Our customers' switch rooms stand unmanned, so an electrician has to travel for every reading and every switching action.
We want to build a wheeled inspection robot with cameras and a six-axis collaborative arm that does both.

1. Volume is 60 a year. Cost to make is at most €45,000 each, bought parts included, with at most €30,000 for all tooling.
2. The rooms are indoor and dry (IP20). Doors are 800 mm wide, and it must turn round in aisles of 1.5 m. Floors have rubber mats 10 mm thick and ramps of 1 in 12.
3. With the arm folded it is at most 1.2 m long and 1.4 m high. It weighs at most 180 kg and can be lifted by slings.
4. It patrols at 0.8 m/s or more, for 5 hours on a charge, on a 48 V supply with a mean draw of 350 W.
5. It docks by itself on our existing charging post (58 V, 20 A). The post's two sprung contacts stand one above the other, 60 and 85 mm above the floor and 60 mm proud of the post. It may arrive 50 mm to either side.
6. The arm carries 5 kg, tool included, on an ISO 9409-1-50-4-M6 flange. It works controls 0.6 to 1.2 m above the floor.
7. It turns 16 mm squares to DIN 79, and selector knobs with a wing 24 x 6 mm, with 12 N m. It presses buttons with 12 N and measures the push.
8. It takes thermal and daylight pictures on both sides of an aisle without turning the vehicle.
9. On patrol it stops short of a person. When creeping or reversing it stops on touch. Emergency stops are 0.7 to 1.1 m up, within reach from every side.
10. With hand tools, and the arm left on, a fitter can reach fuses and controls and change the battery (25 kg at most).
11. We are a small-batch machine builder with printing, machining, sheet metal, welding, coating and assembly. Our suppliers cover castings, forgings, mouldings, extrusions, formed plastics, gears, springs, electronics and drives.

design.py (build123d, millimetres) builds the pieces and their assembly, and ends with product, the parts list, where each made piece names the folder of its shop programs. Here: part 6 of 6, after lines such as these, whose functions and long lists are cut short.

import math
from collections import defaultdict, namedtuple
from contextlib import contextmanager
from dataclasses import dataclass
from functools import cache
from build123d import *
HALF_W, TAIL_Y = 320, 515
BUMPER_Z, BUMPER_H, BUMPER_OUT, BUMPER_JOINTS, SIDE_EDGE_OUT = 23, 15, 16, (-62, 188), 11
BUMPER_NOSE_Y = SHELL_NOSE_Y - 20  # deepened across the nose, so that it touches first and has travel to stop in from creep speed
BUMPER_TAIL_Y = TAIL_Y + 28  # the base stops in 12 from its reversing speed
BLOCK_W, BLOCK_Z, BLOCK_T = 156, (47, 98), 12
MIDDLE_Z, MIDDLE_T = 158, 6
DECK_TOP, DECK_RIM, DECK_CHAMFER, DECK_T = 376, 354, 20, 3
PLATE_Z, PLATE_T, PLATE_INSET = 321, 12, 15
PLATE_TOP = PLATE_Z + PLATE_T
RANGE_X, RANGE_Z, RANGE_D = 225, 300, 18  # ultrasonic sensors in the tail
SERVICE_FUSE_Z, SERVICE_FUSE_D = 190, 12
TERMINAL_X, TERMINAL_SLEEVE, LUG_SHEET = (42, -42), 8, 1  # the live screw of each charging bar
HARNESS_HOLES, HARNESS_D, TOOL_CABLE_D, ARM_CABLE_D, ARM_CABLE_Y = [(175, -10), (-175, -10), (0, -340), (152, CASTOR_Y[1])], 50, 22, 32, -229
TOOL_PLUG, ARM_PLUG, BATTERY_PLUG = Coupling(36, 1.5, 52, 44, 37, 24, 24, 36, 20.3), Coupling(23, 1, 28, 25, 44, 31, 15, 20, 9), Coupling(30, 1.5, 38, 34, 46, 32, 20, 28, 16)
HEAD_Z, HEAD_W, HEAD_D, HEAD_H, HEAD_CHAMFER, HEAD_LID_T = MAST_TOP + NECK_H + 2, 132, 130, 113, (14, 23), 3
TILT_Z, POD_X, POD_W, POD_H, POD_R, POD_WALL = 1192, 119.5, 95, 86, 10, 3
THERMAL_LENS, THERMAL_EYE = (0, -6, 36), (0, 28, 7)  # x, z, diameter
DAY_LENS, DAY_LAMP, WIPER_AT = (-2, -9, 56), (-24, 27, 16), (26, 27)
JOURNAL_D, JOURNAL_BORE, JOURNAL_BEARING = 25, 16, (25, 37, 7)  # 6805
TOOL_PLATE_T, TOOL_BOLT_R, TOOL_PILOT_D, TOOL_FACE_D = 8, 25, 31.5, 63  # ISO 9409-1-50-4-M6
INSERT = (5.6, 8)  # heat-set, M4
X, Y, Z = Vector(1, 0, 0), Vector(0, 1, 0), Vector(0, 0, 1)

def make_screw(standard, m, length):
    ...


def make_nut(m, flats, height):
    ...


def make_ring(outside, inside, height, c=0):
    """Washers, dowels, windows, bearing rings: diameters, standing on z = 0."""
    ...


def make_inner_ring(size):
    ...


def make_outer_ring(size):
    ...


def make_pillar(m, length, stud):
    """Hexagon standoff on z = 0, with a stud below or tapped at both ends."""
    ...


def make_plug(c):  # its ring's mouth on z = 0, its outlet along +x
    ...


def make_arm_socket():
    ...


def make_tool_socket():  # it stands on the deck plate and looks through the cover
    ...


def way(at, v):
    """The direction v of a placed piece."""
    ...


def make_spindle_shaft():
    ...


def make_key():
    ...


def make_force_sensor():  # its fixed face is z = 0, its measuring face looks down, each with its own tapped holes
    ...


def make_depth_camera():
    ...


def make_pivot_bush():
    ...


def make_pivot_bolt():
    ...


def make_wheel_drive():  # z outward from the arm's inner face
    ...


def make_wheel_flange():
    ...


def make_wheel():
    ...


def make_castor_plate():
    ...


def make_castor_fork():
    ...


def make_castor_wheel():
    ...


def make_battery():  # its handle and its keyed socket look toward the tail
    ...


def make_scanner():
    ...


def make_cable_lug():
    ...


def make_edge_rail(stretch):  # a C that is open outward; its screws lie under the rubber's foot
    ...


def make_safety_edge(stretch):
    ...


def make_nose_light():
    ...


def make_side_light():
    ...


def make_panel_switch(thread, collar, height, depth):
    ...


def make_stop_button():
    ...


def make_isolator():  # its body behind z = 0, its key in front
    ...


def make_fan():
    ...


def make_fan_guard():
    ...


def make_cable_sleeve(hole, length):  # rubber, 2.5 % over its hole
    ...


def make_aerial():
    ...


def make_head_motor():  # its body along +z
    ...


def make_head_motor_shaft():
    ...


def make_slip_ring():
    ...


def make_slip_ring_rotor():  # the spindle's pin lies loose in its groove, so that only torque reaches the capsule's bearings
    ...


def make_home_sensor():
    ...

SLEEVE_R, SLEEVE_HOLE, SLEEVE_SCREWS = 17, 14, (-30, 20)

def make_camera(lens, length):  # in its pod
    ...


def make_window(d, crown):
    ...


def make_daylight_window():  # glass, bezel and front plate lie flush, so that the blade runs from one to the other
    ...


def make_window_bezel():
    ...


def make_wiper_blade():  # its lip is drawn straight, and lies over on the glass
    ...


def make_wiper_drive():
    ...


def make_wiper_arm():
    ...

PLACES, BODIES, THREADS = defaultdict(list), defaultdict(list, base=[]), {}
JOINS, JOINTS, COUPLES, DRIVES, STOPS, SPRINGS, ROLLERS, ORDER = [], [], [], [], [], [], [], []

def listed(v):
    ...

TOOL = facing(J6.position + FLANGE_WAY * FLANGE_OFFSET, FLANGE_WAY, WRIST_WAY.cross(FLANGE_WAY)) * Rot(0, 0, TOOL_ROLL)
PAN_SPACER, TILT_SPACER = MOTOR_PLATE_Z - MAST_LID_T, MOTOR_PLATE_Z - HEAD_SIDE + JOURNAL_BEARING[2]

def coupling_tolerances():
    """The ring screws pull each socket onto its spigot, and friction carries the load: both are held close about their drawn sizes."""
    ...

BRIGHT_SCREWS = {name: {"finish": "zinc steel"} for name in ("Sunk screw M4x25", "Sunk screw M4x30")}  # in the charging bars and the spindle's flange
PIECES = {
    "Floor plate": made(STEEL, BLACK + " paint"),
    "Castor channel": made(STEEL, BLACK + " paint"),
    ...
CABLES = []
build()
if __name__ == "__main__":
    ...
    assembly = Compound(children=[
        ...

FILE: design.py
        PLACES["Spindle motor shaft"][0] * make_spindle_shaft(),  # Spindle motor shaft-1
        PLACES["Spindle bearing inner ring"][0] * make_inner_ring((12, 21, 5)),  # Spindle bearing inner ring-1
        PLACES["Spindle bearing outer ring"][0] * make_outer_ring((12, 21, 5)),  # Spindle bearing outer ring-1
        *[at * make_ring(INSERT[0], 4, INSERT[1]) for at in PLACES["Insert"]],  # Insert
        PLACES["Force sensor"][0] * make_force_sensor(),  # Force sensor-1
        PLACES["Depth camera"][0] * make_depth_camera(),  # Depth camera-1
        *[at * make_castor_plate() for at in PLACES["Castor plate"]],  # Castor plate
        *[at * make_castor_fork() for at in PLACES["Castor fork"]],  # Castor fork
        *[at * make_castor_wheel() for at in PLACES["Castor wheel"]],  # Castor wheel
        *[at * make_nut(8, 13, 9.2) for at in PLACES["Lock nut M8"]],  # Lock nut M8
        *[at * make_nut(4, 7, 5) for at in PLACES["Lock nut M4"]],  # Lock nut M4
        *[at * make_nut(3, 5.5, 4) for at in PLACES["Lock nut M3"]],  # Lock nut M3
        PLACES["Key"][0] * make_key(),  # Key-1
        *[at * make_fan_guard() for at in PLACES["Fan guard"]],  # Fan guard
        *[at * make_cable_sleeve(HARNESS_D, MIDDLE_T + 1) for at in PLACES["Harness sleeve"]],  # Harness sleeve
        *[at * make_cable_sleeve(TOOL_CABLE_D, PLATE_T + 1) for at in PLACES["Deck sleeve"]],  # Deck sleeve
        PLACES["Arm cable sleeve"][0] * make_cable_sleeve(ARM_CABLE_D, PLATE_T + 1),  # Arm cable sleeve-1
        *[at * make_cable_sleeve(JOURNAL_BORE, POD_WALL) for at in PLACES["Pod sleeve"]],  # Pod sleeve
        PLACES["Head cable sleeve"][0] * make_cable_sleeve(SLEEVE_HOLE, 6),  # Head cable sleeve-1
        *[at * make_nut(4, 7, 2) for at in PLACES["Thin nut M4"]],  # Thin nut M4
        *[at * make_nut(10, 16, 11.4) for at in PLACES["Lock nut M10"]],  # Lock nut M10
        *[at * make_pivot_bush() for at in PLACES["Pivot bush"]],  # Pivot bush
        *[at * make_pivot_bolt() for at in PLACES["Pivot bolt"]],  # Pivot bolt
        *[at * make_wheel_drive() for at in PLACES["Wheel drive"]],  # Wheel drive
        *[at * make_wheel_flange() for at in PLACES["Wheel drive flange"]],  # Wheel drive flange
        *[at * make_wheel() for at in PLACES["Drive wheel"]],  # Drive wheel
        PLACES["Battery"][0] * make_battery(),  # Battery-1
        PLACES["Battery plug"][0] * make_plug(BATTERY_PLUG),  # Battery plug-1
        PLACES["Laser scanner"][0] * make_scanner(),  # Laser scanner-1
        PLACES["Front safety edge"][0] * make_safety_edge("front"),  # Front safety edge-1
        *[at * make_safety_edge("side") for at in PLACES["Side safety edge"]],  # Side safety edge
        PLACES["Rear safety edge"][0] * make_safety_edge("rear"),  # Rear safety edge-1
        PLACES["Front edge rail"][0] * make_edge_rail("front"),  # Front edge rail-1
        *[at * make_edge_rail("side") for at in PLACES["Side edge rail"]],  # Side edge rail
        PLACES["Rear edge rail"][0] * make_edge_rail("rear"),  # Rear edge rail-1
        *[at * make_panel_switch(RANGE_D, 24, 3, 45) for at in PLACES["Range sensor"]],  # Range sensor
        *[at * make_nut(RANGE_D, 24, 4) for at in PLACES["Range sensor nut"]],  # Range sensor nut
        PLACES["Nose light"][0] * make_nose_light(),  # Nose light-1
        *[at * make_side_light() for at in PLACES["Side light"]],  # Side light
        PLACES["Power button"][0] * make_panel_switch(19, 23, 5, 32),  # Power button-1
        PLACES["Power button nut"][0] * make_nut(19, 22, 3),  # Power button nut-1
        *[at * make_panel_switch(8, 11, 3, 20) for at in PLACES["Small button"]],  # Small button
        *[at * make_nut(8, 10, 2) for at in PLACES["Small button nut"]],  # Small button nut
        *[at * make_stop_button() for at in PLACES["Stop button"]],  # Stop button
        *[at * make_nut(22, 27, 6) for at in PLACES["Stop button nut"]],  # Stop button nut
        PLACES["Battery isolator"][0] * make_isolator(),  # Battery isolator-1
        PLACES["Service socket"][0] * make_panel_switch(22, 28, 4, 28),  # Service socket-1
        *[at * make_nut(22, 27, 5) for at in PLACES["Isolator nut"]],  # Isolator nut
        PLACES["Service fuse"][0] * make_panel_switch(SERVICE_FUSE_D, 17, 12, 30),  # Service fuse-1
        PLACES["Service fuse nut"][0] * make_nut(SERVICE_FUSE_D, 17, 3),  # Service fuse nut-1
        *[at * make_ring(TERMINAL_SLEEVE, 4.3, BLOCK_T) for at in PLACES["Terminal sleeve"]],  # Terminal sleeve
        *[at * make_cable_lug() for at in PLACES["Cable lug"]],  # Cable lug
        *[at * make_fan() for at in PLACES["Fan"]],  # Fan
        *[at * make_pillar(4, DECK_TOP - DECK_T - PLATE_TOP, 8) for at in PLACES["Cover pillar"]],  # Cover pillar
        PLACES["Aerial"][0] * make_aerial(),  # Aerial-1
        PLACES["Aerial nut"][0] * make_nut(12, 17, 3),  # Aerial nut-1
        PLACES["Arm socket"][0] * make_arm_socket(),  # Arm socket-1
        PLACES["Arm plug"][0] * make_plug(ARM_PLUG),  # Arm plug-1
        PLACES["Tool socket"][0] * make_tool_socket(),  # Tool socket-1
        PLACES["Tool plug"][0] * make_plug(TOOL_PLUG),  # Tool plug-1
        *[at * make_inner_ring(JOURNAL_BEARING) for at in PLACES["Head bearing inner ring"]],  # Head bearing inner ring
        *[at * make_outer_ring(JOURNAL_BEARING) for at in PLACES["Head bearing outer ring"]],  # Head bearing outer ring
        *[at * make_head_motor() for at in PLACES["Head motor"]],  # Head motor
        *[at * make_head_motor_shaft() for at in PLACES["Head motor shaft"]],  # Head motor shaft
        *[at * make_pillar(3, PAN_SPACER, 0) for at in PLACES["Pan motor spacer"]],  # Pan motor spacer
        *[at * make_pillar(3, TILT_SPACER, 0) for at in PLACES["Tilt motor spacer"]],  # Tilt motor spacer
        *[at * make_home_sensor() for at in PLACES["Home sensor"]],  # Home sensor
        PLACES["Slip ring"][0] * make_slip_ring(),  # Slip ring-1
        PLACES["Slip ring rotor"][0] * make_slip_ring_rotor(),  # Slip ring rotor-1
        PLACES["Daylight camera"][0] * make_camera(DAY_LENS, 90),  # Daylight camera-1
        PLACES["Thermal camera"][0] * make_camera(THERMAL_LENS, 55),  # Thermal camera-1
        PLACES["Daylight window"][0] * make_daylight_window(),  # Daylight window-1
        PLACES["Window bezel"][0] * make_window_bezel(),  # Window bezel-1
        PLACES["Thermal lens"][0] * make_window(THERMAL_LENS[2], 1.5),  # Thermal lens-1
        PLACES["Lamp"][0] * make_window(DAY_LAMP[2], 1.5),  # Lamp-1
        PLACES["Light sensor"][0] * make_window(THERMAL_EYE[2], 1),  # Light sensor-1
        PLACES["Wiper drive"][0] * make_wiper_drive(),  # Wiper drive-1
        PLACES["Wiper arm"][0] * make_wiper_arm(),  # Wiper arm-1
        PLACES["Wiper blade"][0] * make_wiper_blade(),  # Wiper blade-1
        *[at * make_screw("ISO7380", 3, 25) for at in PLACES["Button screw M3x25"]],  # Button screw M3x25
        *[at * make_screw("ISO7380", 3, 5) for at in PLACES["Button screw M3x5"]],  # Button screw M3x5
        *[at * make_screw("ISO7380", 3, 8) for at in PLACES["Button screw M3x8"]],  # Button screw M3x8
        *[at * make_screw("ISO7380", 4, 10) for at in PLACES["Button screw M4x10"]],  # Button screw M4x10
        *[at * make_screw("ISO7380", 4, 12) for at in PLACES["Button screw M4x12"]],  # Button screw M4x12
        *[at * make_screw("ISO7380", 4, 16) for at in PLACES["Button screw M4x16"]],  # Button screw M4x16
        *[at * make_screw("ISO7380", 4, 8) for at in PLACES["Button screw M4x8"]],  # Button screw M4x8
        *[at * make_screw("ISO7380", 6, 20) for at in PLACES["Button screw M6x20"]],  # Button screw M6x20
        *[at * make_screw("ISO4762", 2.5, 8) for at in PLACES["Cap screw M2.5x8"]],  # Cap screw M2.5x8
        *[at * make_screw("ISO4762", 2, 6) for at in PLACES["Cap screw M2x6"]],  # Cap screw M2x6
        *[at * make_screw("ISO4762", 3, 10) for at in PLACES["Cap screw M3x10"]],  # Cap screw M3x10
        *[at * make_screw("ISO4762", 3, 12) for at in PLACES["Cap screw M3x12"]],  # Cap screw M3x12
        *[at * make_screw("ISO4762", 3, 8) for at in PLACES["Cap screw M3x8"]],  # Cap screw M3x8
        *[at * make_screw("ISO4762", 4, 10) for at in PLACES["Cap screw M4x10"]],  # Cap screw M4x10
        *[at * make_screw("ISO4762", 4, 12) for at in PLACES["Cap screw M4x12"]],  # Cap screw M4x12
        *[at * make_screw("ISO4762", 4, 16) for at in PLACES["Cap screw M4x16"]],  # Cap screw M4x16
        *[at * make_screw("ISO4762", 4, 20) for at in PLACES["Cap screw M4x20"]],  # Cap screw M4x20
        *[at * make_screw("ISO4762", 5, 12) for at in PLACES["Cap screw M5x12"]],  # Cap screw M5x12
        *[at * make_screw("ISO4762", 5, 16) for at in PLACES["Cap screw M5x16"]],  # Cap screw M5x16
        *[at * make_screw("ISO4762", 5, 20) for at in PLACES["Cap screw M5x20"]],  # Cap screw M5x20
        *[at * make_screw("ISO4762", 5, 35) for at in PLACES["Cap screw M5x35"]],  # Cap screw M5x35
        *[at * make_screw("ISO4762", 5, 8) for at in PLACES["Cap screw M5x8"]],  # Cap screw M5x8
        *[at * make_screw("ISO4762", 6, 8) for at in PLACES["Cap screw M6x8"]],  # Cap screw M6x8
        *[at * make_screw("ISO4762", 8, 16) for at in PLACES["Cap screw M8x16"]],  # Cap screw M8x16
        *[at * make_screw("ISO4762", 8, 20) for at in PLACES["Cap screw M8x20"]],  # Cap screw M8x20
        *[at * make_screw("ISO4762", 8, 30) for at in PLACES["Cap screw M8x30"]],  # Cap screw M8x30
        *[at * make_screw("ISO4762", 8, 60) for at in PLACES["Cap screw M8x60"]],  # Cap screw M8x60
        *[at * make_screw("ISO4762", 10, 25) for at in PLACES["Cap screw M10x25"]],  # Cap screw M10x25
        *[at * make_screw("ISO4026", 2.5, 4) for at in PLACES["Set screw M2.5x4"]],  # Set screw M2.5x4
        *[at * make_screw("ISO4026", 4, 5) for at in PLACES["Set screw M4x5"]],  # Set screw M4x5
        *[at * make_screw("ISO4026", 6, 8) for at in PLACES["Set screw M6x8"]],  # Set screw M6x8
        *[at * make_screw("ISO10642", 3, 6) for at in PLACES["Sunk screw M3x6"]],  # Sunk screw M3x6
        *[at * make_screw("ISO10642", 3, 10) for at in PLACES["Sunk screw M3x10"]],  # Sunk screw M3x10
        *[at * make_screw("ISO10642", 3, 12) for at in PLACES["Sunk screw M3x12"]],  # Sunk screw M3x12
        *[at * make_screw("ISO10642", 3, 14) for at in PLACES["Sunk screw M3x14"]],  # Sunk screw M3x14
        *[at * make_screw("ISO10642", 3, 16) for at in PLACES["Sunk screw M3x16"]],  # Sunk screw M3x16
        *[at * make_screw("ISO10642", 3, 8) for at in PLACES["Sunk screw M3x8"]],  # Sunk screw M3x8
        *[at * make_screw("ISO10642", 4, 12) for at in PLACES["Sunk screw M4x12"]],  # Sunk screw M4x12
        *[at * make_screw("ISO10642", 4, 16) for at in PLACES["Sunk screw M4x16"]],  # Sunk screw M4x16
        *[at * make_screw("ISO10642", 4, 25) for at in PLACES["Sunk screw M4x25"]],  # Sunk screw M4x25
        *[at * make_screw("ISO10642", 4, 30) for at in PLACES["Sunk screw M4x30"]],  # Sunk screw M4x30
        *[at * make_screw("ISO10642", 5, 20) for at in PLACES["Sunk screw M5x20"]],  # Sunk screw M5x20
        *[at * make_screw("ISO10642", 5, 25) for at in PLACES["Sunk screw M5x25"]],  # Sunk screw M5x25
        *[at * make_screw("ISO10642", 6, 16) for at in PLACES["Sunk screw M6x16"]],  # Sunk screw M6x16
    ])
    product = {
        "name": "Switch-room inspection and operating robot",
        "yearly": 60,
        "pieces": {**{name: entry if "bought" in entry else {"folder": name.lower().replace(" ", "_"), **entry} for name, entry in PIECES.items()}, **{name: {"bought": size, **BRIGHT_SCREWS.get(name, {})} for name, size in THREADS.items()}},
        "bodies": dict(BODIES), "joins": JOINS, "joints": JOINTS, "stops": STOPS, "couples": COUPLES, "springs": SPRINGS, "drives": DRIVES,
        "rolls": {"along": [0, -1, 0], "wheels": ROLLERS},
        "tools": [{"on": "Tool flange-1", "at": listed(TOOL.position), "payload_kg": 5}],
        "cables": CABLES,
        "order": ORDER,
        "tolerances": coupling_tolerances(),
        "show": [
            {"move": {"roll": 400, "pan": 40, "tilt": -20}, "seconds": 1.2},
            {"move": {"J2": 60, "J3": -55, "J4": 30, "pan": -40, "tilt": 25}, "seconds": 1.2},
            {"move": {"J1": -35, "J2": 105, "J3": -95, "J4": 54, "J5": -11, "J6": 45, "pan": -25, "tilt": 15}, "seconds": 1.4},
            {"move": {"socket": 270, "wiper": -70}, "light": True, "seconds": 0.9},
            {"move": {"J1": 0, "J2": 60, "J3": -55, "J4": 30, "J5": 40, "J6": 0, "wiper": 0, "pan": 180, "tilt": 0}, "seconds": 1.2},
            {"move": {"J2": 0, "J3": 0, "J4": 0, "J5": 0, "pan": 0}, "seconds": 1.2}],
        "spec": {"size": [2 * (HALF_W + BUMPER_OUT), BUMPER_TAIL_Y - BUMPER_NOSE_Y, HEAD_Z + HEAD_H + HEAD_LID_T],
                 "grams": 145000,
                 "volts": 48, "watts": 350, "run_hours": 5, "ip": 20,
                 "mates": [["Tool flange-1", f"PCD {2 * TOOL_BOLT_R}"]],
                 "loads": [{"on": "Tool flange-1", "newtons": 50}, {"on": "Probe-1", "newtons": 12, "way": listed(way(TOOL, -X))}, {"joint": "socket", "newton_metres": 12}]},
    }
